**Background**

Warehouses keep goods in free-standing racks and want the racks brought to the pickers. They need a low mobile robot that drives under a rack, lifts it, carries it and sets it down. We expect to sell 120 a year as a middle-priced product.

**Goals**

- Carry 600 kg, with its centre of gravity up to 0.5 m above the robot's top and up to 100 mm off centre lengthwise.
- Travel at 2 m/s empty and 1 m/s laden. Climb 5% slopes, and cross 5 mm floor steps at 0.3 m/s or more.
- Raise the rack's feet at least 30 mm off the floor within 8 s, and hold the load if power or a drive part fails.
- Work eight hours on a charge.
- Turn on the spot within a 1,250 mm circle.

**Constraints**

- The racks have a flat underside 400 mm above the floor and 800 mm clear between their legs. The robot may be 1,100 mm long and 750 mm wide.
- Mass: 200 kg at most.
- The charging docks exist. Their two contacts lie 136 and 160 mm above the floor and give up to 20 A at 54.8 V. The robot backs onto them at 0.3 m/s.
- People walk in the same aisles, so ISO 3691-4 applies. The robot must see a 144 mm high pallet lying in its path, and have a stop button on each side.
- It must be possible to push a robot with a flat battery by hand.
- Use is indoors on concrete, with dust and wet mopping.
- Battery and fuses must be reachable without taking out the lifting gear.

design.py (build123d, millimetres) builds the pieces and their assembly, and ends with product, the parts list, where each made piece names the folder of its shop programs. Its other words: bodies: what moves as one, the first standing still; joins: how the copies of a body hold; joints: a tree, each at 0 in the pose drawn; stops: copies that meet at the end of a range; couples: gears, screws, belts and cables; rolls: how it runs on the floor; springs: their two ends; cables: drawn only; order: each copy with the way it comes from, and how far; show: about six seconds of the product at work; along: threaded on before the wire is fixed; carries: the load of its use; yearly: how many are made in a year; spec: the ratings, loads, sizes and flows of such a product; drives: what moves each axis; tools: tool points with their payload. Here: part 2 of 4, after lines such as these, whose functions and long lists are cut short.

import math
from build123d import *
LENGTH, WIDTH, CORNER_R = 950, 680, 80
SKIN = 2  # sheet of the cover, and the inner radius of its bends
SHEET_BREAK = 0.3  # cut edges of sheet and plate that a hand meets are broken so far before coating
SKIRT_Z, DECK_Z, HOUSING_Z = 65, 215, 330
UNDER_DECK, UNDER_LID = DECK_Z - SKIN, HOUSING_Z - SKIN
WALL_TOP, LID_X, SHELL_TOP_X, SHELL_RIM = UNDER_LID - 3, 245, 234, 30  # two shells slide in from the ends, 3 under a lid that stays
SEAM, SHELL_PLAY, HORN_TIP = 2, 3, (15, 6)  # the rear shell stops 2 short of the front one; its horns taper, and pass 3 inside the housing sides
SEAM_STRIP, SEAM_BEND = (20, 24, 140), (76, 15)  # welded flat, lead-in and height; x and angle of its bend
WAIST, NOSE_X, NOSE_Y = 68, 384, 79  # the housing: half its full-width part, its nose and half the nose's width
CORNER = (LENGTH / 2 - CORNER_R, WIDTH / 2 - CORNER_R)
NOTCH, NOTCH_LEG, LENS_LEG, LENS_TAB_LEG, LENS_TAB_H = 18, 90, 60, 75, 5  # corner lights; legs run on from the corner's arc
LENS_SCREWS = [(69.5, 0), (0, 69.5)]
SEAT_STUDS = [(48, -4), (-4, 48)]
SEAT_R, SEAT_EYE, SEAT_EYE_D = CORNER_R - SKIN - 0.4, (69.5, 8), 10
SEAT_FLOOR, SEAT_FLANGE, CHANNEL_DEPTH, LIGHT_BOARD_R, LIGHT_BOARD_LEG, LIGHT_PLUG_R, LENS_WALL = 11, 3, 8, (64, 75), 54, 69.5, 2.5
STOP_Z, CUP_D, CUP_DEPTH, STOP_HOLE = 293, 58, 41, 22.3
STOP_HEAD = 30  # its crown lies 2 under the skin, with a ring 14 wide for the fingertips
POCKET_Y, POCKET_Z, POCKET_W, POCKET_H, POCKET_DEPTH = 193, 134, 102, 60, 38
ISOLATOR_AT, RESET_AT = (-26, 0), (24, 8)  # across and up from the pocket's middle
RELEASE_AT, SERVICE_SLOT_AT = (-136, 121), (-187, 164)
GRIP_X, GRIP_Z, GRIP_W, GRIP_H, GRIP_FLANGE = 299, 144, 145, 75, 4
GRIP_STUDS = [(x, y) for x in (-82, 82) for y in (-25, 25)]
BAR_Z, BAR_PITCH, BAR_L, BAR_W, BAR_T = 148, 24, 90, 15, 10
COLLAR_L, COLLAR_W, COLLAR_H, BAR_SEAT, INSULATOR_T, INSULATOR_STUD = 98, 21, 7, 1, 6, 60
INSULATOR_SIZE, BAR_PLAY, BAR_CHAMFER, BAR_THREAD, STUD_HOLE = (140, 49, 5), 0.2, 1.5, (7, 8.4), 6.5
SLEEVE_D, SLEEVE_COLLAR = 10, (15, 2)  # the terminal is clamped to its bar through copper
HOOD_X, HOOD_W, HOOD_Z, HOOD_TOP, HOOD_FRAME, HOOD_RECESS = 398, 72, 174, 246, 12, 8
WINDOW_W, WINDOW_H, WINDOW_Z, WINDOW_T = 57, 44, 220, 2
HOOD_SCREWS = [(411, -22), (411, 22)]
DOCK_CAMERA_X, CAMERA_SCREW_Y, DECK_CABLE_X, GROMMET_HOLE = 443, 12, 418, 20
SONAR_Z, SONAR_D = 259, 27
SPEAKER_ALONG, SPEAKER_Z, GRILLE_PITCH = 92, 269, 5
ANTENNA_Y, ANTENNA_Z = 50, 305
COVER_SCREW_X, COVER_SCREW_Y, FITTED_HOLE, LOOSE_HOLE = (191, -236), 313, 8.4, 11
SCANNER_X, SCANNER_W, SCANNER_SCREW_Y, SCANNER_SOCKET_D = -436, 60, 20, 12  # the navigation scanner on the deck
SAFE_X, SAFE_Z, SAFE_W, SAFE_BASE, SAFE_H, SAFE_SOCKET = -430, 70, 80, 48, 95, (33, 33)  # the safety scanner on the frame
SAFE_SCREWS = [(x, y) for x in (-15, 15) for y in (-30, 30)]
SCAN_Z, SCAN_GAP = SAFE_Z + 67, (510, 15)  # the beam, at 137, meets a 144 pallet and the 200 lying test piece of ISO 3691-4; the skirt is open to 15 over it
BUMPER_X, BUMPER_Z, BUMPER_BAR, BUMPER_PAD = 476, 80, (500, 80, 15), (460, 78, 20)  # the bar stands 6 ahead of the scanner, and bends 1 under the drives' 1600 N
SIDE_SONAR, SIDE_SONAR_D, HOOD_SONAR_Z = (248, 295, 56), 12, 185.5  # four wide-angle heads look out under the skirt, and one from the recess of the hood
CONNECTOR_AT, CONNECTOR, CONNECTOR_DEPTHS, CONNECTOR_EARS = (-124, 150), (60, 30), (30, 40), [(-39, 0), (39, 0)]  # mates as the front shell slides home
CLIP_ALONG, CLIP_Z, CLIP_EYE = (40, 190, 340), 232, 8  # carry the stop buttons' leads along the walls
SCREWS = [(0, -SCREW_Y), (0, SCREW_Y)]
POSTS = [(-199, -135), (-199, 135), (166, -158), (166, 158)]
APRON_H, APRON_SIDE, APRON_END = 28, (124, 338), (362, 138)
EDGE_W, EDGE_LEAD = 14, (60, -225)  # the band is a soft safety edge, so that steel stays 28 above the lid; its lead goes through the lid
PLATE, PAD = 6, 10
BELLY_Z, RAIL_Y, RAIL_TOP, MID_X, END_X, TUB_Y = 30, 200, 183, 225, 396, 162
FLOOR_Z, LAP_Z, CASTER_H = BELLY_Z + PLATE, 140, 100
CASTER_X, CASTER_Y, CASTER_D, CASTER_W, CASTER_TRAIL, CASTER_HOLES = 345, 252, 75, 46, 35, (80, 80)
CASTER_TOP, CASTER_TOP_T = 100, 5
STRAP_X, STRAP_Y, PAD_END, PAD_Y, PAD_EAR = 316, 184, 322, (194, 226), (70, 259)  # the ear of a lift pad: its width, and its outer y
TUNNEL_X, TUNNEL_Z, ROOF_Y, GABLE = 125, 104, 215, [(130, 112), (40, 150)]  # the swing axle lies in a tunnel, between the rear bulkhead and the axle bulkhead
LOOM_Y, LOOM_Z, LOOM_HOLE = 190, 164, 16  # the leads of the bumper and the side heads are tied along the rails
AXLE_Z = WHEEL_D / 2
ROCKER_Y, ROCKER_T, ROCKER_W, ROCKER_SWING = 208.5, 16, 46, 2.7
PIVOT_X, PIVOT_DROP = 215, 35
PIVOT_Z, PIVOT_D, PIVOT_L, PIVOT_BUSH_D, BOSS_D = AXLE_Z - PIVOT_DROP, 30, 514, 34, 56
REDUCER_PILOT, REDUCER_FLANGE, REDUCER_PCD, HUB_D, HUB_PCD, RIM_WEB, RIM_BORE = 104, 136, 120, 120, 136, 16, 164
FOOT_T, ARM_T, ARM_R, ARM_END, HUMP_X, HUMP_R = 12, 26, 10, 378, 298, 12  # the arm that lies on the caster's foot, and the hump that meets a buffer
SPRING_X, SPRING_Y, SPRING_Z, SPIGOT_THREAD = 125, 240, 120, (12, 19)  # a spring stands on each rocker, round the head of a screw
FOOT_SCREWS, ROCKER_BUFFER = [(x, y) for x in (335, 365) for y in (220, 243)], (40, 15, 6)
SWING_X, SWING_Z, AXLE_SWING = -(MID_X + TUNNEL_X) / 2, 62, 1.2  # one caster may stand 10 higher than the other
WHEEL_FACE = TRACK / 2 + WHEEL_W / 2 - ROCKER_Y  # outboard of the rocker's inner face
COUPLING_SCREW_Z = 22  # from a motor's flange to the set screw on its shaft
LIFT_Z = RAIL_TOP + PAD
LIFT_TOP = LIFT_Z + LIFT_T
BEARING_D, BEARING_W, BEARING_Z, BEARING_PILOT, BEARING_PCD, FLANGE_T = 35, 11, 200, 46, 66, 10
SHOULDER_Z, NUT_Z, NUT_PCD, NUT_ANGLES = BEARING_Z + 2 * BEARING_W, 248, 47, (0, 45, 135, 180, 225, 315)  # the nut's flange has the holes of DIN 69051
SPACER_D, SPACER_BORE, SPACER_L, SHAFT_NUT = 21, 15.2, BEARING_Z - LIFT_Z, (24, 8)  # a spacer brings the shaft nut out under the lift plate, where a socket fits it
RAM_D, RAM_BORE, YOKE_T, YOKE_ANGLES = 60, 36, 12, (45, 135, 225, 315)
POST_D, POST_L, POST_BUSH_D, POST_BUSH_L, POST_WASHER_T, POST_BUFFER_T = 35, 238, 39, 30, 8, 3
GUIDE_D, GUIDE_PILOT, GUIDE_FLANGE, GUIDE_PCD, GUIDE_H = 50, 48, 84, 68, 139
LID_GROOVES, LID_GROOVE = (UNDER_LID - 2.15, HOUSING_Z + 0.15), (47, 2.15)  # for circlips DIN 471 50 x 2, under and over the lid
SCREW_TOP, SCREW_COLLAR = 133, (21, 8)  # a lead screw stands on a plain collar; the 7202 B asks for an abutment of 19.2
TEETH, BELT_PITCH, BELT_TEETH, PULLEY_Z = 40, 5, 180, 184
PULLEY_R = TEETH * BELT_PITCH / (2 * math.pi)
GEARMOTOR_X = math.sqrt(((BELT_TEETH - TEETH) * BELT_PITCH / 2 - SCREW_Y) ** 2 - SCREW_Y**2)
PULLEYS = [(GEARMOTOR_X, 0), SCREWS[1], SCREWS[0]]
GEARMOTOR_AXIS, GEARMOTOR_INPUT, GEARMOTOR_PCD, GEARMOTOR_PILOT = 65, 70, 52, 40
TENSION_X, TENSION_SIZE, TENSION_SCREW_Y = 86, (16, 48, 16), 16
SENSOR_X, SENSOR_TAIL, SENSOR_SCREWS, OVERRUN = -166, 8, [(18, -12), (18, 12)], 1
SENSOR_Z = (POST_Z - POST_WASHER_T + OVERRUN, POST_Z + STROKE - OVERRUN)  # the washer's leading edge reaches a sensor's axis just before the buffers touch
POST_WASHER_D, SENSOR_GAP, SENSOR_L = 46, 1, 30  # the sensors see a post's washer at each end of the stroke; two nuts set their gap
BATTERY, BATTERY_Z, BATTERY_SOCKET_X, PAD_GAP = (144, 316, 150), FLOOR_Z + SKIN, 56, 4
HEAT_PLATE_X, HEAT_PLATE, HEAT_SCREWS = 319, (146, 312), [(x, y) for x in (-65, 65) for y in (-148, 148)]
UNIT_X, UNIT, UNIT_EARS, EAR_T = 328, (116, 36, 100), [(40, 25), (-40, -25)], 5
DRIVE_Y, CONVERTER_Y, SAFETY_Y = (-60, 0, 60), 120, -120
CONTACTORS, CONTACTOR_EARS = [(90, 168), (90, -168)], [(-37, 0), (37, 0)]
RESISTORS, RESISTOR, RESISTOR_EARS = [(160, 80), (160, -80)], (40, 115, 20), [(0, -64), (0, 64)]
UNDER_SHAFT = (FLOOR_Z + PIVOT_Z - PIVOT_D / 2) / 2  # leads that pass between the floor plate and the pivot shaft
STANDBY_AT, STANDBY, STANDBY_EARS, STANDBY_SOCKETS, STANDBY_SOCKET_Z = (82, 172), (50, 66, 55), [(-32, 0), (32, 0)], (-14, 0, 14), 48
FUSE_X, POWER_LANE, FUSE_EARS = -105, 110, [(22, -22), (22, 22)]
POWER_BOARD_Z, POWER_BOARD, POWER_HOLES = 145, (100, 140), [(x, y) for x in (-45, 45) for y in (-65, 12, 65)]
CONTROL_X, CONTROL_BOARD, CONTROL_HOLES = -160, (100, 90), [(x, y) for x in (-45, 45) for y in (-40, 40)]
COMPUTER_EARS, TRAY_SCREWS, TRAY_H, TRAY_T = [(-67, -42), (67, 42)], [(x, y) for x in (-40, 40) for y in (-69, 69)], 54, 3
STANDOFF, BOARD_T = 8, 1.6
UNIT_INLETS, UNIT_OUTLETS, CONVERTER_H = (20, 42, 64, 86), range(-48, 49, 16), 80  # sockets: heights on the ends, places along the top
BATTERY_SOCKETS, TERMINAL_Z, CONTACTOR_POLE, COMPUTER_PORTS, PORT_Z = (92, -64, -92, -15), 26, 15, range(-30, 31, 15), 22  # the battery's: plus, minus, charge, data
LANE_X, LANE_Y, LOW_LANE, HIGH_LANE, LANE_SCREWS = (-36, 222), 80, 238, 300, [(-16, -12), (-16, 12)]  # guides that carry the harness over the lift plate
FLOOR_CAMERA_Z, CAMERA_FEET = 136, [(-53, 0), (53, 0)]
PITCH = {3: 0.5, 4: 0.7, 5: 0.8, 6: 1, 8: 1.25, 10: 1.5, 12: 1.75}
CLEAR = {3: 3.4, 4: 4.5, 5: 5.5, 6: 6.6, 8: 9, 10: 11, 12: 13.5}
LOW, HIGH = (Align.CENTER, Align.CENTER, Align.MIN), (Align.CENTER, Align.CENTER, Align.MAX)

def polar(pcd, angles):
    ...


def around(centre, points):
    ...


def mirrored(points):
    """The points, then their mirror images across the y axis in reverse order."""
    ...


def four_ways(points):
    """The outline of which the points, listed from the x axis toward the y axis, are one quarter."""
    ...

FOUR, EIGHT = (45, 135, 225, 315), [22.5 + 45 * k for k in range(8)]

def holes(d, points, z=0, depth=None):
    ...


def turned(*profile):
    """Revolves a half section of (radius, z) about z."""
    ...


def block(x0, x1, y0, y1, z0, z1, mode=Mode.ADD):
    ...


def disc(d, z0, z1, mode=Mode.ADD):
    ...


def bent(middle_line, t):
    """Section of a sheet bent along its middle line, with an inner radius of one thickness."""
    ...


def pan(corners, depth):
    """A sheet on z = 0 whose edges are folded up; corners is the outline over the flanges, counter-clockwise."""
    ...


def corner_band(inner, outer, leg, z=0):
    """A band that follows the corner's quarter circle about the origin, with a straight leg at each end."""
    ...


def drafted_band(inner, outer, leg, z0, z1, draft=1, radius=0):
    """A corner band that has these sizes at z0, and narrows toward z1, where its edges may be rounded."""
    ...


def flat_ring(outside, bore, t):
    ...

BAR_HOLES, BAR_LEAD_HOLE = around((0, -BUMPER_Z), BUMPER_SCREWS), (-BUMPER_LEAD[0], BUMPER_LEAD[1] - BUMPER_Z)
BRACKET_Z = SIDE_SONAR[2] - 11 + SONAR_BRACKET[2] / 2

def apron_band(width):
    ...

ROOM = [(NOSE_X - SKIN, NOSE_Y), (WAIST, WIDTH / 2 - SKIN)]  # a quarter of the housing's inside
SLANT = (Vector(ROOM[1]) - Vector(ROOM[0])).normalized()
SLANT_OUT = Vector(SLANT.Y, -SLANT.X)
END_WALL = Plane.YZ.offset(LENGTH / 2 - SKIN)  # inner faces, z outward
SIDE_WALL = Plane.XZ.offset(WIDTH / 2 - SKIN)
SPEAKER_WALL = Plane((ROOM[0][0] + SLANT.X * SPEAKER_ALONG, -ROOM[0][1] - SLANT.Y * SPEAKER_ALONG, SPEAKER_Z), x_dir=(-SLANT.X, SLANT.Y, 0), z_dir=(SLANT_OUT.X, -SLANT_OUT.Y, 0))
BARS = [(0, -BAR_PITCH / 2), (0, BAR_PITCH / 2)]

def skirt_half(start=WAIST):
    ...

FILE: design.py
def notch_edges(skirt):
    """The outer edges of the notches in a skirt's top."""
    outside = skirt.faces().filter_by(lambda f: f.area > NOTCH**2 and f.normal_at().dot(Vector(f.center().X, f.center().Y)) > WIDTH / 4)
    return outside.edges().filter_by(lambda e: HOOD_Z - 1 < e.bounding_box().min.Z < UNDER_DECK - 1 and not any(e in hole.edges() for f in outside for hole in f.inner_wires()))


def make_front_skirt(broken=True):
    with BuildPart() as skirt:
        skirt_half()
        with BuildSketch(END_WALL):
            with Locations((POCKET_Y, POCKET_Z)):
                Rectangle(POCKET_W, POCKET_H)
            with Locations((0, HOOD_Z - 0.4)):
                Rectangle(HOOD_W + 0.8, 60, align=(Align.CENTER, Align.MIN))
            with Locations(*around((0, BAR_Z), BARS)):
                SlotOverall(COLLAR_L + 0.6, COLLAR_W + 0.6)
            with Locations(RELEASE_AT):
                Circle(6.1)
            with Locations(SERVICE_SLOT_AT):
                SlotOverall(16, 5)
        extrude(amount=SKIN, mode=Mode.SUBTRACT)
        with BuildSketch(SIDE_WALL):
            with Locations((GRIP_X, GRIP_Z)):
                Rectangle(GRIP_W, GRIP_H)
        extrude(amount=SKIN, mode=Mode.SUBTRACT)
        if broken:
            pocket, grip = (face.inner_wires().sort_by(SortBy.LENGTH)[-1] for face in (skirt.faces().sort_by(Axis.X)[-1], skirt.faces().sort_by(Axis.Y)[0]))
            chamfer([*skirt.edges().group_by(Axis.Z)[0].filter_by(lambda e: e.length > 2 * SKIN), *pocket.edges(), *grip.edges(), *notch_edges(skirt)], SHEET_BREAK)
    return skirt.part


def make_rear_skirt(broken=True):
    """Open round the bumper and the scanner's beam, so that it slides off over them."""
    with BuildPart() as skirt:
        skirt_half(WAIST + SEAM)
        with BuildSketch(END_WALL):
            RectangleRounded(SCAN_GAP[0], 2 * (SCAN_Z + SCAN_GAP[1]), 5)
        extrude(amount=SKIN, mode=Mode.SUBTRACT)
        if broken:  # the lower edge, the opening, the two ends at the seam, and the notches
            cut_faces = [face for face in skirt.faces() if face.center().Z < DECK_Z - NOTCH - 1 and any(abs(e.length - SKIN) < 0.01 for e in face.edges())]
            chamfer([e for face in cut_faces for e in face.edges() if e.length > 2 * SKIN] + list(notch_edges(skirt)), SHEET_BREAK)
    return skirt.part


def make_housing_side():
    with BuildPart() as side:
        block(-WAIST, WAIST, SKIRT_Z - STOP_Z, WALL_TOP - STOP_Z, 0, SKIN)  # runs down between the skirts: a weld ground flush in front, the shells' seam behind
        Hole(CUP_D / 2)
    return side.part


def housing_wall(short=0):
    nose = (NOSE_X - SKIN / 2, NOSE_Y + SKIN / 2 * SLANT_OUT.Y / (1 + SLANT_OUT.X))
    end = Vector(ROOM[1]) + SLANT_OUT * SKIN / 2 + SLANT * short / SLANT.X
    extrude(Plane.XY.offset(DECK_Z) * bent([(end.X, -end.Y), (nose[0], -nose[1]), nose, (end.X, end.Y)], SKIN), WALL_TOP - DECK_Z, dir=(0, 0, 1))


def break_wall(wall):
    """The outer edges of its top and its ends; the inner ones are welded, or lie in the seam."""
    rim, ends = wall.edges().group_by(Axis.Z)[-1], wall.edges().filter_by(Axis.Z).sort_by(Axis.Y)
    chamfer([rim.sort_by(Axis.X)[-1], ends[0], ends[-1]], SHEET_BREAK)  # runs on from the nose along both slants


def make_front_wall(broken=True):
    with BuildPart() as wall:
        housing_wall()
        with Locations(Location((NOSE_X, 0, SONAR_Z), (0, 90, 0))):
            Hole(SONAR_D / 2 + 0.2, 5)
        with BuildSketch(SPEAKER_WALL):  # speaker grille
            Circle(1.5)
            for ring in range(1, 5):
                with PolarLocations(ring * GRILLE_PITCH, 6 * ring):
                    Circle(1.5)
        extrude(amount=SKIN, mode=Mode.SUBTRACT)
        if broken:
            break_wall(wall)
    return wall.part


def make_rear_wall(broken=True):
    with BuildPart() as wall:
        housing_wall(SEAM)
        with Locations(*[Location((NOSE_X, s * ANTENNA_Y, ANTENNA_Z), (0, 90, 0)) for s in (-1, 1)]):
            Hole(6.1, 5)
        if broken:
            break_wall(wall)
    return wall.part


def make_housing_lid(broken=True):
    with BuildPart() as lid:
        with BuildSketch():
            Polygon(*four_ways(ROOM), align=None)
            offset(amount=SKIN)
            Rectangle(2 * LID_X, 2 * WIDTH, mode=Mode.INTERSECT)
        extrude(amount=SKIN)
        if broken:
            chamfer(lid.edges().filter_by(Plane.XY), SHEET_BREAK)
        holes(RAM_D + 8, SCREWS)
        holes(GUIDE_D + 1, POSTS)
        holes(GROMMET_HOLE, [EDGE_LEAD])
    return lid.part


def shell_roof(outline):
    """Roofs a shell's nose, and runs on as a rim that stiffens its walls, and as two horns that back the housing sides."""
    with BuildSketch() as opening:
        Polygon(*four_ways(ROOM), align=None)
        offset(amount=-SHELL_RIM)
        Rectangle(2 * SHELL_TOP_X, WIDTH, mode=Mode.INTERSECT)
        fillet(opening.vertices(), 10)
    with BuildPart() as top:
        with BuildSketch() as plan:
            Polygon(*outline, *[(x, -y) for x, y in reversed(outline)], align=None)
            fillet(plan.vertices().group_by(Axis.X)[-1], 3)
            add(opening.sketch, mode=Mode.SUBTRACT)
        extrude(amount=SKIN)
    return top.part


def make_shell_top():
    return shell_roof([*ROOM, (HORN_TIP[0], ROOM[1][1])])


def make_rear_shell_top():
    shoulder = Vector(ROOM[1]) - SLANT * SHELL_PLAY / SLANT.Y
    return shell_roof([ROOM[0], (shoulder.X, shoulder.Y), (HORN_TIP[0], shoulder.Y - HORN_TIP[1])])


def make_seam_strip():
    """Backs the seam; its free leg leans inward, and leads the housing side in with 2 of play."""
    flat, leg, height = SEAM_STRIP
    with BuildPart() as strip:
        extrude(bent([(-flat, -SKIN / 2), (0, -SKIN / 2), *around((0, -SKIN / 2), polar(2 * leg, [-SEAM_BEND[1]]))], SKIN), height / 2, both=True)
    return strip.part


def deck_half(start=WAIST):
    with BuildSketch() as plan:
        RectangleRounded(LENGTH, WIDTH, CORNER_R)
        with Locations((start, 0)):
            Rectangle(LENGTH, 2 * WIDTH, align=(Align.MIN, Align.CENTER), mode=Mode.INTERSECT)
        Polygon(*four_ways(ROOM), align=None, mode=Mode.SUBTRACT)
    extrude(plan.sketch, SKIN)
    for place in (Pos(*CORNER), Pos(CORNER[0], -CORNER[1]) * Rot(0, 0, -90)):
        extrude(place * corner_band(CORNER_R - NOTCH, CORNER_R + 5, NOTCH_LEG), SKIN, mode=Mode.SUBTRACT)


def break_deck_rim(deck):
    """The top edges that lie outside the housing's walls."""
    rim = deck.faces().sort_by(Axis.Z)[-1].outer_wire().edges()
    chamfer(rim.filter_by(lambda e: e.center().X > LENGTH / 2 - SKIN or (Vector(e.center().X, abs(e.center().Y)) - Vector(ROOM[0])).dot(SLANT_OUT) > SKIN), SHEET_BREAK)


def make_front_deck(broken=True):
    with BuildPart() as deck:
        deck_half()
        holes(LOOSE_HOLE, [(COVER_SCREW_X[0], s * COVER_SCREW_Y) for s in (-1, 1)])
        block(LENGTH / 2 - HOOD_FRAME - 0.4, LENGTH, -HOOD_W / 2 - 0.4, HOOD_W / 2 + 0.4, 0, SKIN, Mode.SUBTRACT)
        holes(CLEAR[3], HOOD_SCREWS + [(DOCK_CAMERA_X, s * CAMERA_SCREW_Y) for s in (-1, 1)])
        holes(GROMMET_HOLE, [(DECK_CABLE_X, 0)])
        if broken:
            break_deck_rim(deck)
    return deck.part


def make_rear_deck(broken=True):
    """A close hole and a slot set the shell, and with it the navigation scanner, to 0.04 degrees."""
    with BuildPart() as deck:
        deck_half(WAIST + SEAM)
        with BuildSketch():
            with Locations((-COVER_SCREW_X[1], -COVER_SCREW_Y)):
                Circle(FITTED_HOLE / 2)
            with Locations((-COVER_SCREW_X[1], COVER_SCREW_Y)):
                SlotOverall(FITTED_HOLE + 4, FITTED_HOLE, rotation=90)
        extrude(amount=SKIN, mode=Mode.SUBTRACT)
        holes(CLEAR[3], [(-SCANNER_X, s * SCANNER_SCREW_Y) for s in (-1, 1)])
        holes(SCANNER_SOCKET_D + 2, [(-SCANNER_X, 0)])
        if broken:
            break_deck_rim(deck)
    return deck.part


def make_stop_cup():
    bore = CUP_D / 2
    with BuildPart() as cup:
        turned((STOP_HOLE / 2, -CUP_DEPTH), (bore + SKIN, -CUP_DEPTH), (bore + SKIN, 0), (bore, 0), (bore, SKIN - CUP_DEPTH), (STOP_HOLE / 2, SKIN - CUP_DEPTH))
    return cup.part


def make_switch_pocket():
    with BuildPart() as pocket:
        pan(four_ways([(POCKET_W / 2 + SKIN, POCKET_H / 2 + SKIN)]), POCKET_DEPTH)
        holes(STOP_HOLE, [ISOLATOR_AT])
        holes(12.2, [RESET_AT])
    return pocket.part


NOTCH_R = CORNER_R - NOTCH


def seat_envelope():
    return drafted_band(40, SEAT_R, NOTCH_LEG + 3.5, 0, NOTCH - SKIN, 3)


def under_seat_flange():
    return drafted_band(30, NOTCH_R - 2.2, NOTCH_LEG + 10, 0, NOTCH - SKIN - SEAT_FLANGE, radius=1)


def seat_channel():
    return drafted_band(LIGHT_BOARD_R[0] - 0.7, LIGHT_BOARD_R[1] + 0.6, LENS_TAB_LEG - 1, 0, -CHANNEL_DEPTH, radius=0.4)


def make_light_seat(drilled=True):
    """Lines the notch, with a trough for the light board and a flange that is studded under the deck."""
    with BuildPart() as seat:
        add(seat_envelope())
        add(under_seat_flange(), mode=Mode.SUBTRACT)
        add(drafted_band(NOTCH_R - 0.3, CORNER_R + 5, NOTCH_LEG + 0.3, NOTCH - SKIN, 0), mode=Mode.SUBTRACT)
        extrude(corner_band(NOTCH_R - 2.2, SEAT_R, NOTCH_LEG + 3.5), -2.5)
        add(drafted_band(NOTCH_R - 2.2, SEAT_R, LENS_TAB_LEG + 2, -2.5, -SEAT_FLOOR))
        add(seat_channel(), mode=Mode.SUBTRACT)
        holes(STUD_HOLE, SEAT_STUDS)
        holes(CLEAR[3], LENS_SCREWS)
        with Locations(Rot(0, 0, 45) * Pos(LIGHT_PLUG_R, 0, -SEAT_FLOOR)):
            Box(7.5, 10, 2 * (SEAT_FLOOR - CHANNEL_DEPTH), mode=Mode.SUBTRACT)  # way for the light's plug
        if drilled:
            with Locations(Location((SEAT_EYE[0], -NOTCH_LEG, SEAT_EYE[1]), (90, 0, 0))):
                Hole(SEAT_EYE_D / 2, 5)
    return seat.part


def lens_hollow():
    inner, outer = NOTCH_R + 0.4 + LENS_WALL, CORNER_R - LENS_WALL
    return drafted_band(inner, outer, LENS_LEG - LENS_WALL, 0, NOTCH - LENS_WALL, radius=1) + drafted_band(inner + 0.5, outer - 0.5, LENS_TAB_LEG - LENS_WALL, 0, LENS_TAB_H - LENS_WALL, radius=1)


def make_light_lens():
    foot = BOARD_T + 0.2 - CHANNEL_DEPTH
    with BuildPart() as lens:
        add(drafted_band(NOTCH_R + 0.4, CORNER_R, LENS_LEG, 0, NOTCH))
        add(drafted_band(NOTCH_R + 0.8, CORNER_R - 0.4, LENS_TAB_LEG, 0, LENS_TAB_H))
        add(lens_hollow(), mode=Mode.SUBTRACT)
        with Locations(*[(x, y, foot) for x, y in LENS_SCREWS]):
            Cone(2.6, 3.1, NOTCH - 1 - foot, align=LOW)  # screw bosses
            Cone(1.2, 0.95, NOTCH - 4 - foot, align=LOW, mode=Mode.SUBTRACT)
    return lens.part


def make_sensor_hood():
    front, half, wall = LENGTH / 2, HOOD_W / 2, 3
    with BuildPart() as hood:
        block(HOOD_X, front, -half, half, DECK_Z, HOOD_TOP)
        fillet(hood.edges().filter_by(Axis.Z).group_by(Axis.X)[0], 12)
        block(front - HOOD_FRAME, front, -half, half, HOOD_Z, DECK_Z)
        block(HOOD_X + 7, front - HOOD_FRAME, wall - half + 3, half - wall - 3, DECK_Z, HOOD_TOP - wall, Mode.SUBTRACT)
        with Locations(*[(x, y, DECK_Z) for x, y in HOOD_SCREWS]):
            Cylinder(4, HOOD_TOP - DECK_Z - 1, align=LOW)
        holes(2.3, HOOD_SCREWS, DECK_Z, 13)
        with Locations((front, 0, WINDOW_Z)):
            Box(2 * WINDOW_T, WINDOW_W + 0.6, WINDOW_H + 0.6, mode=Mode.SUBTRACT)
        block(front - HOOD_FRAME - 1, front, 3 - WINDOW_W / 2, WINDOW_W / 2 - 3, DECK_Z + 2, WINDOW_Z + WINDOW_H / 2 - 3, Mode.SUBTRACT)
        block(front - HOOD_RECESS, front, wall - half, half - wall, HOOD_Z + 2, WINDOW_Z - WINDOW_H / 2 - wall, Mode.SUBTRACT)  # recess under the window
        with Locations(Location((front, 0, HOOD_SONAR_Z), (0, 90, 0))):
            Hole(SIDE_SONAR_D / 2 + 0.2)
    return hood.part


def make_sensor_window():
    with BuildPart() as window:
        Box(WINDOW_W, WINDOW_H, WINDOW_T, align=LOW)
    return window.part


def make_side_grip():
    """A panel set back behind its opening, with a finger groove; z = 0 lies on the skirt's inner face."""
    w, h = GRIP_W / 2, GRIP_H / 2
    with BuildPart() as grip:
        block(-w - 18, w + 18, -h - 3, h + 3, -GRIP_FLANGE, 0)
        block(-w + 1, w - 1, 5, h - 6, -13, 0)
        block(-w + 4, w - 4, 9, h - 9, -10, 0, Mode.SUBTRACT)
        block(-w, w, -h, h, -1.5, 0, Mode.SUBTRACT)
        holes(STUD_HOLE, GRIP_STUDS)
    return grip.part


def make_contact_insulator():
    with BuildPart() as insulator:
        with BuildSketch():
            RectangleRounded(*INSULATOR_SIZE)
        extrude(amount=-INSULATOR_T)
        with BuildSketch():
            with Locations(*BARS):
                SlotOverall(COLLAR_L, COLLAR_W)
        extrude(amount=COLLAR_H)
        with BuildSketch(Plane.XY.offset(BAR_SEAT)):
            with Locations(*BARS):
                SlotOverall(BAR_L + BAR_PLAY, BAR_W + BAR_PLAY)
        extrude(amount=COLLAR_H, mode=Mode.SUBTRACT)
        holes(SLEEVE_D + 0.2, BARS)
        holes(STUD_HOLE, [(s * INSULATOR_STUD, 0) for s in (-1, 1)])
    return insulator.part


SLEEVE_PROFILE = [(CLEAR[5] / 2, BAR_SEAT), (SLEEVE_D / 2, BAR_SEAT), (SLEEVE_D / 2, -INSULATOR_T), (SLEEVE_COLLAR[0] / 2, -INSULATOR_T),
                  (SLEEVE_COLLAR[0] / 2, -INSULATOR_T - SLEEVE_COLLAR[1]), (CLEAR[5] / 2, -INSULATOR_T - SLEEVE_COLLAR[1])]


def make_contact_sleeve():
    with BuildPart() as sleeve:
        turned(*SLEEVE_PROFILE)
    return sleeve.part


def make_charging_bar():
    with BuildPart() as bar:
        with BuildSketch():
            SlotOverall(BAR_L, BAR_W)
        extrude(amount=BAR_T)
        chamfer(bar.edges().group_by(Axis.Z)[-1], BAR_CHAMFER)
        holes(5, [(0, 0)], 0, BAR_THREAD[0])
        holes(5 - PITCH[5], [(0, 0)], 0, BAR_THREAD[1])
    return bar.part


# ---------------------------------------------------------------- electrics

def hat(span, height, foot, t):
    """Section of a bridge on two feet: span between its legs, height over all."""
    leg = span / 2 + t / 2
    return bent(mirrored([(leg + foot, t / 2), (leg, t / 2), (leg, height - t / 2)]), t)


HEAT_M5 = [p for y in (*DRIVE_Y, CONVERTER_Y, SAFETY_Y) for p in around((UNIT_X, y), UNIT_EARS)]


def make_heat_plate():
    with BuildPart() as plate:
        with BuildSketch():
            RectangleRounded(*HEAT_PLATE, 5)
        extrude(amount=PLATE)
        holes(CLEAR[5], HEAT_SCREWS)
        holes(5, around((-HEAT_PLATE_X, 0), HEAT_M5))
    return plate.part


def make_control_tray():
    with BuildPart() as tray:
        extrude(Plane.YZ * hat(108, TRAY_H, 24, TRAY_T), 55, both=True)
        holes(CLEAR[5], TRAY_SCREWS)
        holes(3, CONTROL_HOLES)
    return tray.part


def make_camera_bracket():
    with BuildPart() as bracket:
        extrude(Plane.XZ * hat(84, FLOOR_CAMERA_Z + SKIN - FLOOR_Z, 21, SKIN), 20, both=True)
        holes(CLEAR[5], CAMERA_FEET)
        holes(CLEAR[3], [(0, -CAMERA_SCREW_Y), (0, CAMERA_SCREW_Y)])
    return bracket.part


def make_cable_guide():
    with BuildPart() as guide:
        extrude(Plane.XZ * bent([(-26, 1), (-1, 1), (-1, HIGH_LANE - LIFT_TOP + 18)], SKIN), 20, both=True)
        holes(CLEAR[5], LANE_SCREWS)
        with Locations(*[Location((0, 0, z - LIFT_TOP), (0, 90, 0)) for z in (LOW_LANE, HIGH_LANE)]):
            Hole(GROMMET_HOLE / 2, 5)
    return guide.part


def make_battery_strap():
    with BuildPart() as strap:
        extrude(Plane.YZ * hat(BATTERY[1] + 22, BATTERY_Z + BATTERY[2] + PAD_GAP + SKIN - CASTER_H, 22, SKIN), 20, both=True)
        holes(CLEAR[5] + 1, [(0, -STRAP_Y), (0, STRAP_Y)])
    return strap.part


def make_battery_pad():
    with BuildPart() as pad:
        Box(36, 280, 1.5 * PAD_GAP, align=HIGH)
    return pad.part


def bare_board(size, mounting):
    with BuildPart() as board:
        with BuildSketch():
            RectangleRounded(*size, 3)
        extrude(amount=BOARD_T)
        holes(3.2, mounting)
    return board.part


def make_power_board():
    return bare_board(POWER_BOARD, POWER_HOLES)


def make_controller_board():
    return bare_board(CONTROL_BOARD, CONTROL_HOLES)


def make_light_board():
    with BuildPart() as board:
        extrude(corner_band(*LIGHT_BOARD_R, LIGHT_BOARD_LEG), BOARD_T)
        holes(CLEAR[3], LENS_SCREWS)
    return board.part


# ---------------------------------------------------------------- bought units


def servo_motor(frame, length, flange, spigot, pcd, screw, shaft, sockets):
    """z = 0 is the flange's face; brake and encoder are in the rear third."""
    with BuildPart() as motor:
        Box(frame, frame, length, align=HIGH)
        Cylinder(0.65 * frame, length, align=HIGH, mode=Mode.INTERSECT)
        with BuildSketch(Plane.XY.offset(-flange)):
            with Locations(*polar(pcd + 2 * screw, FOUR)):
                RectangleRounded(3.6 * screw, 3.6 * screw, screw)  # flutes for the screw heads
        extrude(amount=-length, mode=Mode.SUBTRACT)
        disc(spigot - 0.04, 0, 3)
        holes(CLEAR[screw], polar(pcd, FOUR))
        for z in sockets:
            block(frame / 2, frame / 2 + 10, -9, 9, z - 9, z + 9)
        disc(shaft + 0.1, 3, 12 - length, Mode.SUBTRACT)
        disc(frame / 2 + 1, -15, -0.55 * length, Mode.SUBTRACT)
    return motor.part


def servo_rotor(frame, length, shaft, out, key):
    with BuildPart() as rotor:
        disc(shaft, out, 12.1 - length)
        disc(frame / 2, -15.1, 0.1 - 0.55 * length)
        block(0, shaft / 2 + 0.4 * key, -key / 2, key / 2, 7, out - 2)
    return rotor.part


def key_hole(d):
    """The radial hole for the set screw of a reducer's coupling, or for its key."""
    with Locations(Location((0, 0, COUPLING_SCREW_Z), (-90, 0, 0))):
        Cylinder(d / 2, 70, align=LOW, mode=Mode.SUBTRACT)


def reducer_input(shaft, out, key, pinion_to):
    """Keyed coupling for the motor's shaft, with the first pinion on its nose."""
    with BuildPart() as coupling:
        disc(shaft + 15, 5, out + 4)
        disc(14, out, pinion_to)
        disc(shaft, 0, out + 1, Mode.SUBTRACT)
        block(0, shaft / 2 + 0.45 * key, -key / 2, key / 2, 0, out, Mode.SUBTRACT)
        key_hole(5)
    return coupling.part


def make_wheel_motor():
    return servo_motor(80, 165, 10, 70, 90, 6, 19, (-125, -150))


def make_wheel_motor_rotor():
    return servo_rotor(80, 165, 19, 35, 6)


def make_hub_reducer_input():
    return reducer_input(19, 35, 6, 85.5)


def make_hub_reducer_housing():
    with BuildPart() as housing:
        disc(REDUCER_PILOT - 0.04, 0, ROCKER_T)
        disc(REDUCER_FLANGE, ROCKER_T, ROCKER_T + 12)
        disc(90, ROCKER_T, 85.9)  # spindle with the ring gear
        disc(100, 45, 60)  # main bearings
        disc(70, 0, 4, Mode.SUBTRACT)
        disc(34.2, 0, 39.1, Mode.SUBTRACT)
        Hole(7.1)
        holes(6, polar(REDUCER_PCD, EIGHT))
        holes(6, polar(90, FOUR), 0, 14)
        key_hole(6)
    return housing.part


def make_hub_reducer_output():
    with BuildPart() as hub:
        disc(HUB_D - 0.04, ROCKER_T + 14, WHEEL_FACE)
        disc(HUB_D - 16, WHEEL_FACE, WHEEL_FACE + 2)
        disc(150, WHEEL_FACE - RIM_WEB - 10, WHEEL_FACE - RIM_WEB)
        disc(90.1, 0, 86, Mode.SUBTRACT)
        disc(100.1, 44.9, 60.1, Mode.SUBTRACT)
        holes(6, polar(HUB_PCD, EIGHT))
        holes(7, polar(50, EIGHT), WHEEL_FACE + 2, 2)  # the end cap's sunk screws
    return hub.part


def make_lift_motor():
    return servo_motor(60, 135, 8, 50, 70, 5, 14, (-95, -120))


def make_lift_motor_rotor():
    return servo_rotor(60, 135, 14, 30, 5)


LIFT_MOTOR_FACE = Plane((GEARMOTOR_INPUT, 0, GEARMOTOR_AXIS), x_dir=(0, -1, 0), z_dir=(-1, 0, 0))


def make_lift_reducer_input():
    return reducer_input(14, 30, 5, GEARMOTOR_INPUT - 7.5)


def make_lift_reducer_housing():
    """z = 0 is the output face; the motor lies along +x."""
    with BuildPart() as housing:
        disc(62, 0, GEARMOTOR_AXIS)
        disc(GEARMOTOR_PILOT, -3, 0)
        block(-31, GEARMOTOR_INPUT, -31, 31, GEARMOTOR_AXIS - 31, GEARMOTOR_AXIS + 31)
        chamfer(housing.edges().filter_by(Axis.X).filter_by(lambda e: e.length > 100), 3)
        disc(14.1, -3, GEARMOTOR_AXIS + 15, Mode.SUBTRACT)
        disc(40.1, 7.9, 26.1, Mode.SUBTRACT)
        holes(5, polar(GEARMOTOR_PCD, FOUR), 0, 13)
        with Locations(LIFT_MOTOR_FACE):
            for d, depth in ((50, 4), (29.2, 34.1), (14.2, GEARMOTOR_INPUT)):
                Hole(d / 2, depth)
            holes(5, polar(70, FOUR), 0, 11)
            key_hole(6)
    return housing.part


def make_lift_reducer_output():
    with BuildPart() as shaft:
        disc(14, PULLEY_Z - 28 - LIFT_Z, GEARMOTOR_AXIS + 14)
        disc(40, 8, 26)  # planet carrier
        block(0, 9, -2.5, 2.5, PULLEY_Z - 26 - LIFT_Z, PULLEY_Z - 1 - LIFT_Z)  # key 5 x 5
    return shaft.part


def make_lead_screw():
    """z = 0 is the face of the collar that stands on the bearings."""
    end = PULLEY_Z - SHOULDER_Z
    with BuildPart() as screw:
        disc(20, 0, SCREW_TOP)  # the trapezoidal thread, at its major diameter
        chamfer(screw.edges().sort_by(Axis.Z)[-1], 1)
        disc(SCREW_COLLAR[0], 0, SCREW_COLLAR[1])
        disc(15, end, 0)
        disc(12, end - 28, end)
        block(0, 7.5, -2, 2, end - 26, end - 1)  # key 4 x 4
    return screw.part


def make_lead_nut():
    with BuildPart() as nut:
        disc(58, -10, 0)
        Box(58, 44, 30, mode=Mode.INTERSECT)
        holes(CLEAR[6], polar(NUT_PCD, NUT_ANGLES))
        disc(RAM_BORE - 0.03, 0, 41)
        chamfer(nut.edges().filter_by(GeomType.CIRCLE).sort_by(Axis.Z)[-1], 0.8)
        Hole(10.2)
    return nut.part


def make_bearing_outer_ring():
    with BuildPart() as ring:
        turned((13.5, 0), (17.2, 0), (17.5, 0.3), (17.5, 10.7), (17.2, 11), (13.5, 11), (13.5, 10), (10.75, 10), (10.75, 1), (13.5, 1))
    return ring.part


def make_bearing_inner_ring():
    return flat_ring(21.4, 15, BEARING_W)


def make_bore_circlip():
    with BuildPart() as clip:
        with BuildSketch():
            Circle(18.5)
            with Locations((0, -0.7)):
                Circle(15.5, mode=Mode.SUBTRACT)
            Rectangle(6.8, 40, align=(Align.CENTER, Align.MAX), mode=Mode.SUBTRACT)
        extrude(amount=1.5)
    return clip.part


def make_lid_circlip():
    with BuildPart() as clip:
        with BuildSketch():
            with Locations((0, -1)):
                Circle(27.6)
            with Locations((-6.2, 26.2), (6.2, 26.2)):
                Circle(3.5)  # lugs for the pliers
                Circle(1.25, mode=Mode.SUBTRACT)
            Circle(LID_GROOVE[0] / 2, mode=Mode.SUBTRACT)
            Rectangle(6.3, 40, align=(Align.CENTER, Align.MIN), mode=Mode.SUBTRACT)
        extrude(amount=2)
    return clip.part

def make_shaft_nut():
    outer, height = SHAFT_NUT[0] / 2, SHAFT_NUT[1]
    with BuildPart() as nut:
        turned((7.5, 0), (10.5, 0), (outer, -1), (outer, 2.5 - height), (10.5, 2.5 - height), (10, -height), (7.5, -height))
        with PolarLocations(outer + 0.5, 4):
            Box(4, 4, 2 * height, mode=Mode.SUBTRACT)
    return nut.part


def timing_pulley(bore, key, key_depth):
    """HTD 5M for a 15 mm belt; z = 0 is the hub's end, and the teeth hang below it."""
    tip = PULLEY_R - 0.57
    with BuildPart() as pulley:
        with BuildSketch(Plane.XY.offset(-9.5)):
            Circle(tip)
            with PolarLocations(tip, TEETH):
                SlotOverall(4.4, 3.2, mode=Mode.SUBTRACT)
        extrude(amount=-17)
        disc(36, -8, 0)
        for z in (-8, -26.5):
            disc(70, z - 1.5, z)
        Hole(bore / 2)
        block(0, bore / 2 + key_depth, -key / 2, key / 2, -28, 0, Mode.SUBTRACT)
        with Locations(Location((0, 18, -4), (90, 0, 0))):
            Hole(2.5, 18)
    return pulley.part


def make_screw_pulley():
    return timing_pulley(12, 4, 1.8)


def make_motor_pulley():
    return timing_pulley(14, 5, 2.3)


def belt_legs():
    """For each pulley in turn: its centre, where on the belt and at what angle its wrap starts, and the wrap and the run that follow."""
    legs, s = [], 0
    for k, centre in enumerate(PULLEYS):
        before, after = PULLEYS[k - 1], PULLEYS[(k + 1) % 3]
        enter, leave = (math.atan2(b[1] - a[1], b[0] - a[0]) - math.pi / 2 for a, b in ((before, centre), (centre, after)))
        wrap, run = (leave - enter) % (2 * math.pi) * PULLEY_R, math.dist(centre, after)
        legs.append((centre, s, enter, wrap, run))
        s += wrap + run
    return legs


def belt_point(s, height):
    """The point s along the pitch line and height outside it."""
    (x, y), start, enter, wrap, _ = [leg for leg in belt_legs() if leg[1] <= s][-1]
    angle, run = enter + min(s - start, wrap) / PULLEY_R, max(s - start - wrap, 0)
    return x + (PULLEY_R + height) * math.cos(angle) - run * math.sin(angle), y + (PULLEY_R + height) * math.sin(angle) + run * math.cos(angle)


PULLEY_TURNS = [math.degrees(enter + (BELT_PITCH / 2 - start) % BELT_PITCH / PULLEY_R) % (360 / TEETH) for _, start, enter, _, _ in belt_legs()]


def make_timing_belt():
    tooth = [(-1.55, -0.58), (-0.8, -2.35), (0.8, -2.35), (1.55, -0.58)]
    with BuildPart() as belt:
        with BuildSketch():
            Polygon(*PULLEYS, align=None)
            offset(amount=PULLEY_R + 1.2)
            Polygon(*[belt_point((k + 0.5) * BELT_PITCH + u, h) for k in range(BELT_TEETH) for u, h in tooth], align=None, mode=Mode.SUBTRACT)
        extrude(amount=7.5, both=True)
    return belt.part


def make_guide_bush():
    return flat_ring(POST_BUSH_D, POST_D, POST_BUSH_L)


def make_pivot_bush():
    with BuildPart() as bush:
        disc(PIVOT_BUSH_D, -14, 0)
        disc(42, 0, 2)
        Hole(PIVOT_D / 2)
    return bush.part


CASTER_AXLE = Location((-CASTER_TRAIL, 0, CASTER_D / 2 - CASTER_H), (90, 0, 0))


def make_caster_top():
    with BuildPart() as top:
        with BuildSketch():
            RectangleRounded(CASTER_TOP, CASTER_TOP, 8)
        extrude(amount=-CASTER_TOP_T)
        with GridLocations(*CASTER_HOLES, 2, 2):
            Hole(CLEAR[8] / 2)
        disc(62, -10, -CASTER_TOP_T)  # upper ball race
        disc(16, -20.2, -10)  # king pin
        disc(26, -23, -20.2)
    return top.part


def make_caster_fork():
    gap = CASTER_W / 2 + 1
    with BuildPart() as fork:
        disc(62, -20, -10.1)
        with BuildSketch(Plane.XZ) as leg:
            Polygon((22, -16), (-22, -16), (-CASTER_TRAIL - 12, -56), (-CASTER_TRAIL - 12, -74), (-CASTER_TRAIL + 10, -74), (22, -28), align=None)
            fillet(leg.vertices().group_by(Axis.Y)[0], 9)
        extrude(amount=gap + 5, both=True)
        block(-60, 40, -gap, gap, -80, -20, Mode.SUBTRACT)
        holes(16.2, [(0, 0)], 0, 21)
        with Locations(CASTER_AXLE):
            Cylinder(6, 2 * gap + 10)
            with Locations((0, 0, -gap - 6.5), (0, 0, gap + 6.5)):
                Cylinder(9, 3)
    return fork.part


def make_caster_wheel():
    with BuildPart() as wheel:
        with Locations(CASTER_AXLE):
            Cylinder(CASTER_D / 2, CASTER_W)
        fillet(wheel.edges().filter_by(GeomType.CIRCLE), 4)
        with Locations(CASTER_AXLE):
            with Locations((0, 0, -CASTER_W / 2), (0, 0, CASTER_W / 2)):
                Cylinder(28, 4, mode=Mode.SUBTRACT)
            Cylinder(12, CASTER_W + 1.8)
            Hole(6.05)
    return wheel.part


def eared_case(size, ears):
    """A case with flat mounting ears."""
    Box(*size, align=LOW)
    with Locations(*ears):
        Box(14, 14, EAR_T, align=LOW)
    holes(CLEAR[5], ears)


def book_unit(height, fins):
    """Stands on the heat plate, with three or four sockets toward the middle of the robot, one toward the power board and seven on top."""
    length, width, _ = UNIT
    with BuildPart() as unit:
        eared_case((length, width, height), UNIT_EARS)
        with Locations(*[(-length / 2 - 5, 0, z) for z in UNIT_INLETS[:3 if fins else 4]]):
            Box(10, 22, 14)
        with Locations(*[(x, 0, height + 4) for x in UNIT_OUTLETS]):
            Box(12, 22, 8)
        with Locations((length / 2 + 3, 0, UNIT_INLETS[0 if fins else 2])):
            Box(6, 22, 14)
        if fins:
            with Locations(*[(10 * k, width / 2, height / 2 + 6) for k in range(-5, 6)]):
                Box(5, 10, height - 12, mode=Mode.SUBTRACT)
    return unit.part


def make_servo_drive():
    return book_unit(UNIT[2], True)


def make_converter():
    return book_unit(CONVERTER_H, True)


def make_safety_controller():
    return book_unit(UNIT[2], False)


def make_computer():
    with BuildPart() as computer:
        eared_case((120, 96, 40), COMPUTER_EARS)
        with Locations(*[(x, y, PORT_Z) for x in (-63, 63) for y in COMPUTER_PORTS]):
            Box(6, 12, 14)
        with Locations(*[(0, 10 * k, 40) for k in range(-4, 5)]):
            Box(120, 5, 12, mode=Mode.SUBTRACT)
    return computer.part


def make_contactor():
    with BuildPart() as contactor:
        eared_case((60, 44, 50), CONTACTOR_EARS)
        with Locations(*[Location((s * CONTACTOR_POLE, -25, TERMINAL_Z), (90, 0, 0)) for s in (-1, 1)]):
            Cylinder(7, 6)  # main terminals
        block(-8, 8, -6, 6, 50, 56)  # coil socket
    return contactor.part


def make_brake_resistor():
    with BuildPart() as resistor:
        eared_case(RESISTOR, RESISTOR_EARS)
        with Locations((0, DRIVE_Y[2] - RESISTORS[0][1], UNDER_SHAFT - FLOOR_Z)):
            Box(RESISTOR[0] + 8, 16, 10)  # a socket on each side
    return resistor.part


def make_standby_battery():
    with BuildPart() as battery:
        eared_case(STANDBY, STANDBY_EARS)
        with Locations(*[(x, -STANDBY[1] / 2 - 2, STANDBY_SOCKET_Z) for x in STANDBY_SOCKETS]):
            Box(10, 4, 10)
    return battery.part


def make_bumper_pad():
    with BuildPart() as pad:
        Box(*BUMPER_PAD, align=LOW)
        fillet(pad.edges().group_by(Axis.Z)[-1], 4)
        holes(12, BAR_HOLES)
    return pad.part


def connector_half(depth, hole):
    Box(*CONNECTOR, depth, align=LOW)
    with Locations(*CONNECTOR_EARS):
        Box(18, 14, EAR_T, align=LOW)
    holes(hole, CONNECTOR_EARS)


def make_shell_socket():
    """The insert floats 2 mm each way behind its funnel."""
    with BuildPart() as socket:
        connector_half(CONNECTOR_DEPTHS[0], CLEAR[5])
        with Locations((0, 0, CONNECTOR_DEPTHS[0])):
            Box(CONNECTOR[0] - 6, CONNECTOR[1] - 6, 26, mode=Mode.SUBTRACT)
    return socket.part


def make_shell_plug():
    with BuildPart() as plug:
        connector_half(CONNECTOR_DEPTHS[1], STUD_HOLE)
        Box(CONNECTOR[0] - 10, CONNECTOR[1] - 10, CONNECTOR_DEPTHS[1] + 12, align=LOW)
        chamfer(plug.edges().group_by(Axis.Z)[-1], 2)
    return plug.part


def make_cable_clip():
    with BuildPart() as clip:
        Box(19, 19, 2, align=LOW)
        Box(8, 10, CLIP_EYE + 5, align=LOW)
        with Locations(Location((0, 0, CLIP_EYE), (0, 90, 0))):
            Hole(3)
    return clip.part


def make_safety_edge():
    with BuildPart() as edge:
        extrude(apron_band(EDGE_W), APRON_H - SKIN)
        fillet(edge.edges().group_by(Axis.Z)[-1], 3)
    return edge.part


def make_battery_stop():
    with BuildPart() as foot:
        Cone(8.4, 10, 15, align=HIGH)
        fillet(foot.edges().group_by(Axis.Z)[0], 1.2)
        disc(18, -1.5, 0, Mode.SUBTRACT)
    return foot.part


def make_battery_stop_stud():
    with BuildPart() as stud:
        disc(6, 0, 18)
        chamfer(stud.edges().group_by(Axis.Z)[-1], 0.6)
        disc(18, -1.5, 0)
    return stud.part


def make_fuse_holder():
    with BuildPart() as fuse:
        eared_case((64, 30, 38), FUSE_EARS)
        with Locations(Location((0, 0, TERMINAL_Z), (0, 90, 0))):
            Cylinder(7, 76)
    return fuse.part


def make_battery():
    with BuildPart() as battery:
        Box(*BATTERY, align=LOW)
        fillet(battery.edges().filter_by(Axis.Z), 6)
        fillet(battery.edges().group_by(Axis.Z)[0], 3)
        with Locations(*[(BATTERY_SOCKET_X, y, BATTERY[2]) for y in BATTERY_SOCKETS]):
            Box(20, 22, 8, mode=Mode.SUBTRACT)
        with BuildSketch(Plane.XY.offset(BATTERY[2] - 30)):  # two bow handles toward the gate, with 30 of room for the fingers
            with Locations((-BATTERY[0] / 2, -98), (-BATTERY[0] / 2, 98)):
                RectangleRounded(76, 106, 16)
                RectangleRounded(60, 90, 8, mode=Mode.SUBTRACT)
        extrude(amount=14)
    return battery.part


def make_laser_scanner():
    with BuildPart() as scanner:
        Box(SCANNER_W, SCANNER_W, 48, align=LOW)
        fillet(scanner.edges().filter_by(Axis.Z), 8)
        turned((0, 48), (28, 48), (25, 82), (22, 86), (0, 86))
        holes(3, [(0, -SCANNER_SCREW_Y), (0, SCANNER_SCREW_Y)], 0, 8)
        disc(SCANNER_SOCKET_D, -5, 0)
    return scanner.part


def make_safety_scanner():
    with BuildPart() as scanner:
        Box(SAFE_W, SAFE_W, SAFE_BASE, align=LOW)
        fillet(scanner.edges().filter_by(Axis.Z), 5)
        turned((0, SAFE_BASE), (31, SAFE_BASE), (35, SAFE_H - 12), (35, SAFE_H - 3), (32, SAFE_H), (0, SAFE_H))
        with Locations((*SAFE_SOCKET, SAFE_BASE)):
            Cylinder(5, 8, align=LOW)
        holes(5, SAFE_SCREWS, 0, 8)
    return scanner.part


def make_floor_camera():
    with BuildPart() as camera:
        Box(40, 38, 36, align=HIGH)
        disc(26, -52, -36)
        disc(38, -58, -52)  # ring light
        disc(18, -58, -55, Mode.SUBTRACT)
        holes(3, [(0, -CAMERA_SCREW_Y), (0, CAMERA_SCREW_Y)], 0, 8)
    return camera.part


def make_docking_camera():
    with BuildPart() as camera:
        Box(20, 36, 24, align=LOW)
        with Locations(Location((14, 0, 13), (0, 90, 0))):
            Cylinder(7, 10)
        holes(3, [(0, -CAMERA_SCREW_Y), (0, CAMERA_SCREW_Y)], 0, 8)
    return camera.part


def panel_part(head, height, barrel, depth):
    """A round head on the panel's face at z = 0, and a threaded barrel behind it."""
    with BuildPart() as part:
        disc(head, 0, height)
        fillet(part.edges().sort_by(Axis.Z)[-1], height / 3)
        disc(barrel, -depth, 0)
    return part.part


def make_ultrasonic_sensor():
    return panel_part(29, 1.2, SONAR_D, 26)


def make_wide_angle_sensor():
    return panel_part(16, 1.2, SIDE_SONAR_D, 20)


def make_push_button_body():
    with BuildPart() as body:
        disc(14, 0, 1.5)
        chamfer(body.edges().sort_by(Axis.Z)[-1], 0.8)
        disc(12, -12, 0)
        disc(10, -18, 0)  # switch block
        with Locations((-2.5, 0, -20.5), (2.5, 0, -20.5)):
            Box(0.5, 2.2, 5)  # solder tabs
        with Locations(*[Location((x, 0, -21), (0, 90, 0)) for x in (-2.5, 2.5)]):
            Cylinder(0.6, 1, mode=Mode.SUBTRACT)
        disc(9.2, -2.6, 1.5, Mode.SUBTRACT)
    return body.part


def make_push_button_cap():
    with BuildPart() as cap:
        disc(9, -1, 1.8)
        fillet(cap.edges().sort_by(Axis.Z)[-1], 0.25)
    return cap.part


def make_push_button_nut():
    with BuildPart() as nut:
        with BuildSketch(Plane.XY.offset(-SKIN)):
            RegularPolygon(7, 6, major_radius=False)
            Circle(6.04, mode=Mode.SUBTRACT)
        extrude(amount=-3)
    return nut.part


def make_antenna():
    return panel_part(36, 14, 12, 14)


def make_limit_sensor():
    """z = 0 is the sensing face."""
    with BuildPart() as sensor:
        disc(8, 0, SENSOR_L)
        chamfer(sensor.edges().filter_by(GeomType.CIRCLE), 0.4)
    return sensor.part


def panel_nut(across, bore, t):
    with BuildPart() as nut:
        with BuildSketch():
            RegularPolygon(across / 2, 6, major_radius=False)
        extrude(amount=t)
        Hole(bore / 2)
    return nut.part


def make_operator_collar():
    """Body of a 22 mm operator, for the stop buttons and the isolator."""
    with BuildPart() as collar:
        disc(29.5, 0, 11)
        fillet(collar.edges().sort_by(Axis.Z)[-1], 1.2)
        disc(22, -13, 0)
        disc(18.34, 5, 11, Mode.SUBTRACT)  # the head's stem slides here
    return collar.part


def make_isolator_body():
    with BuildPart() as body:
        add(make_operator_collar())
        disc(8.2, -3, 6, Mode.SUBTRACT)
        disc(12.2, -5.1, -2.9, Mode.SUBTRACT)
    return body.part


def make_operator_nut():
    with BuildPart() as nut:
        disc(29, -SKIN - 6, -SKIN)
        with PolarLocations(14.5, 12):
            Hole(1.45)
        Hole(11)
    return nut.part


def make_stop_head():
    with BuildPart() as head:
        disc(STOP_HEAD, 20, 39)
        fillet(head.edges().group_by(Axis.Z)[-1], 4)
        fillet(head.edges().group_by(Axis.Z)[0], 1.5)
        disc(18.04, 10.2, 20)
        with BuildSketch(Plane.XY.offset(39)):  # arrows that show the way to turn
            for a in (0, 120, 240):
                SlotArc(CenterArc((0, 0), 7.6, a, 60), 1.4)
                with Locations(Location(polar(15.2, [a])[0], a + 30)):
                    RegularPolygon(2.8, 3)
        extrude(amount=-0.7, mode=Mode.SUBTRACT)
    return head.part


def make_stop_contacts():
    with BuildPart() as contacts:
        block(-14.75, 14.75, -14.75, 14.75, -19, -13)  # coupling on the body's end
        fillet(contacts.edges().filter_by(Axis.Z), 2)
        with Locations((-5, 0, -33), (5, 0, -33)):
            Box(9.7, 38, 28)
        with GridLocations(10, 38, 2, 2):
            with Locations((0, 0, -39)):
                Box(4.5, 12, 4.5, mode=Mode.SUBTRACT)  # the wire goes in at the block's end
        with GridLocations(10, 28, 2, 2):
            disc(6.5, -50, -44, Mode.SUBTRACT)
            disc(5.5, -46, -43.6)  # terminal screw
            block(-2.75, 2.75, -0.5, 0.5, -46.8, -45.2, Mode.SUBTRACT)
    return contacts.part


def make_isolator_knob():
    with BuildPart() as knob:
        disc(42, 11, 18)
        fillet(knob.edges().sort_by(Axis.Z)[-1], 2)
        disc(18.2, 6, 11)
        disc(8, -3, 6)  # spindle, with the collar that keeps it in
        disc(12, -5, -3)
        with BuildSketch(Plane.XY.offset(17)):
            SlotOverall(38, 10, rotation=90)
        extrude(amount=10)
    return knob.part


def make_isolator_contacts():
    with BuildPart() as contacts:
        block(-22, 22, -22, 22, -30, -13)
        disc(29, -13, -9)  # screws onto the body's end
        disc(22, -13, -9, Mode.SUBTRACT)
    return contacts.part


def make_speaker():
    with BuildPart() as speaker:
        turned((0, -16), (12.5, -16), (12.5, -8.5), (20, -8.5), (22, -1.5), (25, -1.5), (25, 0), (22, 0), (9, -7), (0, -5))
    return speaker.part


def make_ring_terminal():
    with BuildPart() as terminal:
        disc(11, 0, 1)
        block(0, 12, -4, 4, 0, 1)
        with Locations(Location((16, 0, 4), (0, 90, 0))):
            Cylinder(4, 10)
        Hole(2.65)
    return terminal.part


def make_grommet():
    """A flange on one side of the sheet, and a tapered lip that is pushed through it."""
    r = GROMMET_HOLE / 2
    with BuildPart() as grommet:
        disc(25, 0, 2)
        fillet(grommet.edges().filter_by(GeomType.CIRCLE), 0.8)
        turned((0, 0), (r, 0), (r, -SKIN), (r + 1, -SKIN), (r - 0.5, -SKIN - 2), (0, -SKIN - 2))
        Hole(7.5)
    return grommet.part


def make_loom_bush():
    """A flange on one side of the plate, and four barbed fingers on the other."""
    r = LOOM_HOLE / 2
    with BuildPart() as bush:
        turned((r - 1.5, 1.5), (r + 1.5, 1.5), (r + 1.5, 0), (r, 0), (r, -PLATE), (r + 0.5, -PLATE), (r - 0.5, -PLATE - 2), (r - 1.5, -PLATE - 2))
        with PolarLocations(0, 2, angular_range=180):
            Box(2 * LOOM_HOLE, 1.5, 2 * PLATE, align=HIGH, mode=Mode.SUBTRACT)
    return bush.part


def make_jack_screw():
    with BuildPart() as screw:
        turned((0, -40), (2.4, -40), (3, -39.4), (3, 0), (0, 0))
        with BuildSketch():
            RegularPolygon(5, 6, major_radius=False)
        extrude(amount=4)
    return screw.part


def socket_screw(d, length, head, height):
    with BuildPart() as screw:
        lead = min(0.12 * d, 0.6)
        turned((0, -length), (d / 2 - lead, -length), (d / 2, lead - length), (d / 2, 0), (head / 2, 0), (head / 2, 0.9 * height), (0.45 * head, height), (0, height))
        with BuildSketch(Plane.XY.offset(height)):
            RegularPolygon(0.4 * d, 6, major_radius=False)
        extrude(amount=-0.55 * height, mode=Mode.SUBTRACT)
    return screw.part


def cap_screw(d, length):
    return socket_screw(d, length, {3: 5.5, 5: 8.5, 6: 10, 8: 13, 10: 16, 12: 18}[d], d)


def make_cover_screw():
    with BuildPart() as screw:
        turned((0, -12), (3.4, -12), (4, -11.4), (4, 0), (7, 0), (7, 0.66), (6.35, 1.76), (2.9, 4.4), (0, 4.4))
        with BuildSketch(Plane.XY.offset(4.4)):
            RegularPolygon(2.5, 6, major_radius=False)
        extrude(amount=-2.6, mode=Mode.SUBTRACT)
    return screw.part


def make_tapping_screw(length=13):
    with BuildPart() as screw:
        turned((0, -length), (0.3, -length), (1.45, 2.3 - length), (1.45, 0), (2.75, 0), (2.75, 1.4), (1.8, 2.4), (0, 2.4))
    return screw.part


def make_set_screw():
    with BuildPart() as screw:
        turned((0, -6), (1.9, -6), (2.5, -5.4), (2.5, 0), (0, 0))
        with BuildSketch():
            RegularPolygon(1.25, 6, major_radius=False)
        extrude(amount=-3, mode=Mode.SUBTRACT)
    return screw.part


def make_weld_stud():
    with BuildPart() as stud:
        disc(5.5, 0, 1)
        disc(4, 0, 12)
    return stud.part


def make_flange_nut():
    with BuildPart() as nut:
        with BuildSketch():
            RegularPolygon(3.5, 6, major_radius=False)
        extrude(amount=4.5)
        disc(10, 0, 1)
        Hole(2)
    return nut.part


def make_standoff():
    with BuildPart() as standoff:
        disc(6.49, 0, STANDOFF)
        chamfer(standoff.edges().filter_by(GeomType.CIRCLE), 0.44)
        with BuildSketch():
            RegularPolygon(2.75, 6, major_radius=False, rotation=30)
        extrude(amount=STANDOFF, mode=Mode.INTERSECT)
        holes(3, [(0, 0)], STANDOFF, 6)
        disc(2.35, -0.75, 0)  # undercut
        disc(3, -6, -0.75)
        chamfer(standoff.edges().group_by(Axis.Z)[0], 0.3)
    return standoff.part


# ---------------------------------------------------------------- places

FLIP, TURN = Rot(180, 0, 0), Rot(0, 0, 180)
SIDES = (-1, 1)
CASTERS = [(i * CASTER_X, j * CASTER_Y) for i in SIDES for j in SIDES]
DRIVE = [Plane((0, s * ROCKER_Y, AXLE_Z), x_dir=(1, 0, 0), z_dir=(0, s, 0)).location for s in SIDES]
BUFFERS = [*[(x, s * (ROCKER_Y + ROCKER_BUFFER[1] / 2), RAIL_TOP) for s in SIDES for x in (0, HUMP_X)], *[(SWING_X, s * (RAIL_Y + PLATE / 2), TUNNEL_Z - SKIN) for s in SIDES]]
SPRINGS = [(SPRING_X, s * SPRING_Y) for s in SIDES]
SWING, PIN = (Plane.YZ.offset(x).location * Pos(0, SWING_Z) for x in (SWING_X, PLATE - TUNNEL_X))
BUMPER = TURN * Plane.YZ.offset(BUMPER_X).location * Pos(0, BUMPER_Z)
WINGS = [Pos(i * (MID_X + PLATE), j * SIDE_SONAR[1], BRACKET_Z) * Rot(0, 0, 180 * (i < 0)) * Rot(180 * (i != j), 0, 0) for i in SIDES for j in SIDES]
LOOM_EYES = [*[Plane((i * SIDE_SONAR[0], j * (RAIL_Y + PLATE), LOOM_Z), z_dir=(0, j, 0)) for j in SIDES for i in SIDES],
             *[Plane((i * (MID_X + PLATE), j * LOOM_Y, LOOM_Z), z_dir=(i, 0, 0)) for i in SIDES for j in SIDES], Plane((-END_X - PLATE, LOOM_Y, LOOM_Z), z_dir=(-1, 0, 0))]
WIDE_SONARS = [*[(Plane((i * SIDE_SONAR[0], j * SIDE_SONAR[1], SIDE_SONAR[2]), z_dir=(0, j, 0)).location, SKIN) for i in SIDES for j in SIDES],
               (Plane.YZ.offset(LENGTH / 2 - HOOD_RECESS).location * Pos(0, HOOD_SONAR_Z), HOOD_FRAME - HOOD_RECESS)]  # each with the wall that it sits in
PIVOTS = [drive * Pos(PIVOT_X, s * PIVOT_DROP) for drive, s in zip(DRIVE, SIDES)]
SHAFT = Pos(PIVOT_X, 0, PIVOT_Z) * Plane.XZ.location
GEARMOTOR = Pos(GEARMOTOR_X, 0, LIFT_Z)
LIFT_MOTOR = GEARMOTOR * LIFT_MOTOR_FACE.location
JACK = Location((TENSION_X, 0, LIFT_TOP + TENSION_SIZE[2] / 2), (0, -90, 0))
SPINDLES = [Pos(*PULLEYS[k]) * Rot(0, 0, PULLEY_TURNS[k]) for k in (2, 1)]
MOTOR_PULLEY = Pos(GEARMOTOR_X, 0) * Rot(0, 0, PULLEY_TURNS[0])
SIDE_PLATES = [Plane((0, s * (WIDTH / 2 - SKIN), STOP_Z), x_dir=(-s, 0, 0), z_dir=(0, s, 0)).location for s in SIDES]
STOPS = [side * Pos(0, 0, SKIN - CUP_DEPTH) for side in SIDE_PLATES]
LIGHTS = [Pos(i * CORNER[0], j * CORNER[1], DECK_Z - NOTCH) * Rot(0, 0, a) for i, j, a in ((1, -1, -90), (1, 1, 0), (-1, 1, 90), (-1, -1, 180))]
POCKET = END_WALL.location * Pos(POCKET_Y, POCKET_Z, -POCKET_DEPTH)
ISOLATOR = POCKET * Pos(*ISOLATOR_AT, SKIN)
BUTTONS = [POCKET * Pos(*RESET_AT, SKIN), END_WALL.location * Pos(*RELEASE_AT, SKIN)]
CONTACTS = END_WALL.location * Pos(0, BAR_Z)
GRIP = SIDE_WALL.location * Pos(GRIP_X, GRIP_Z)
SONAR = Plane.YZ.offset(NOSE_X).location * Pos(0, SONAR_Z)
ANTENNAS = [TURN * Plane.YZ.offset(NOSE_X).location * Pos(s * ANTENNA_Y, ANTENNA_Z) for s in SIDES]
SENSORS = [Location((SENSOR_X, POSTS[0][1], z), (0, 90, 0)) for z in SENSOR_Z]
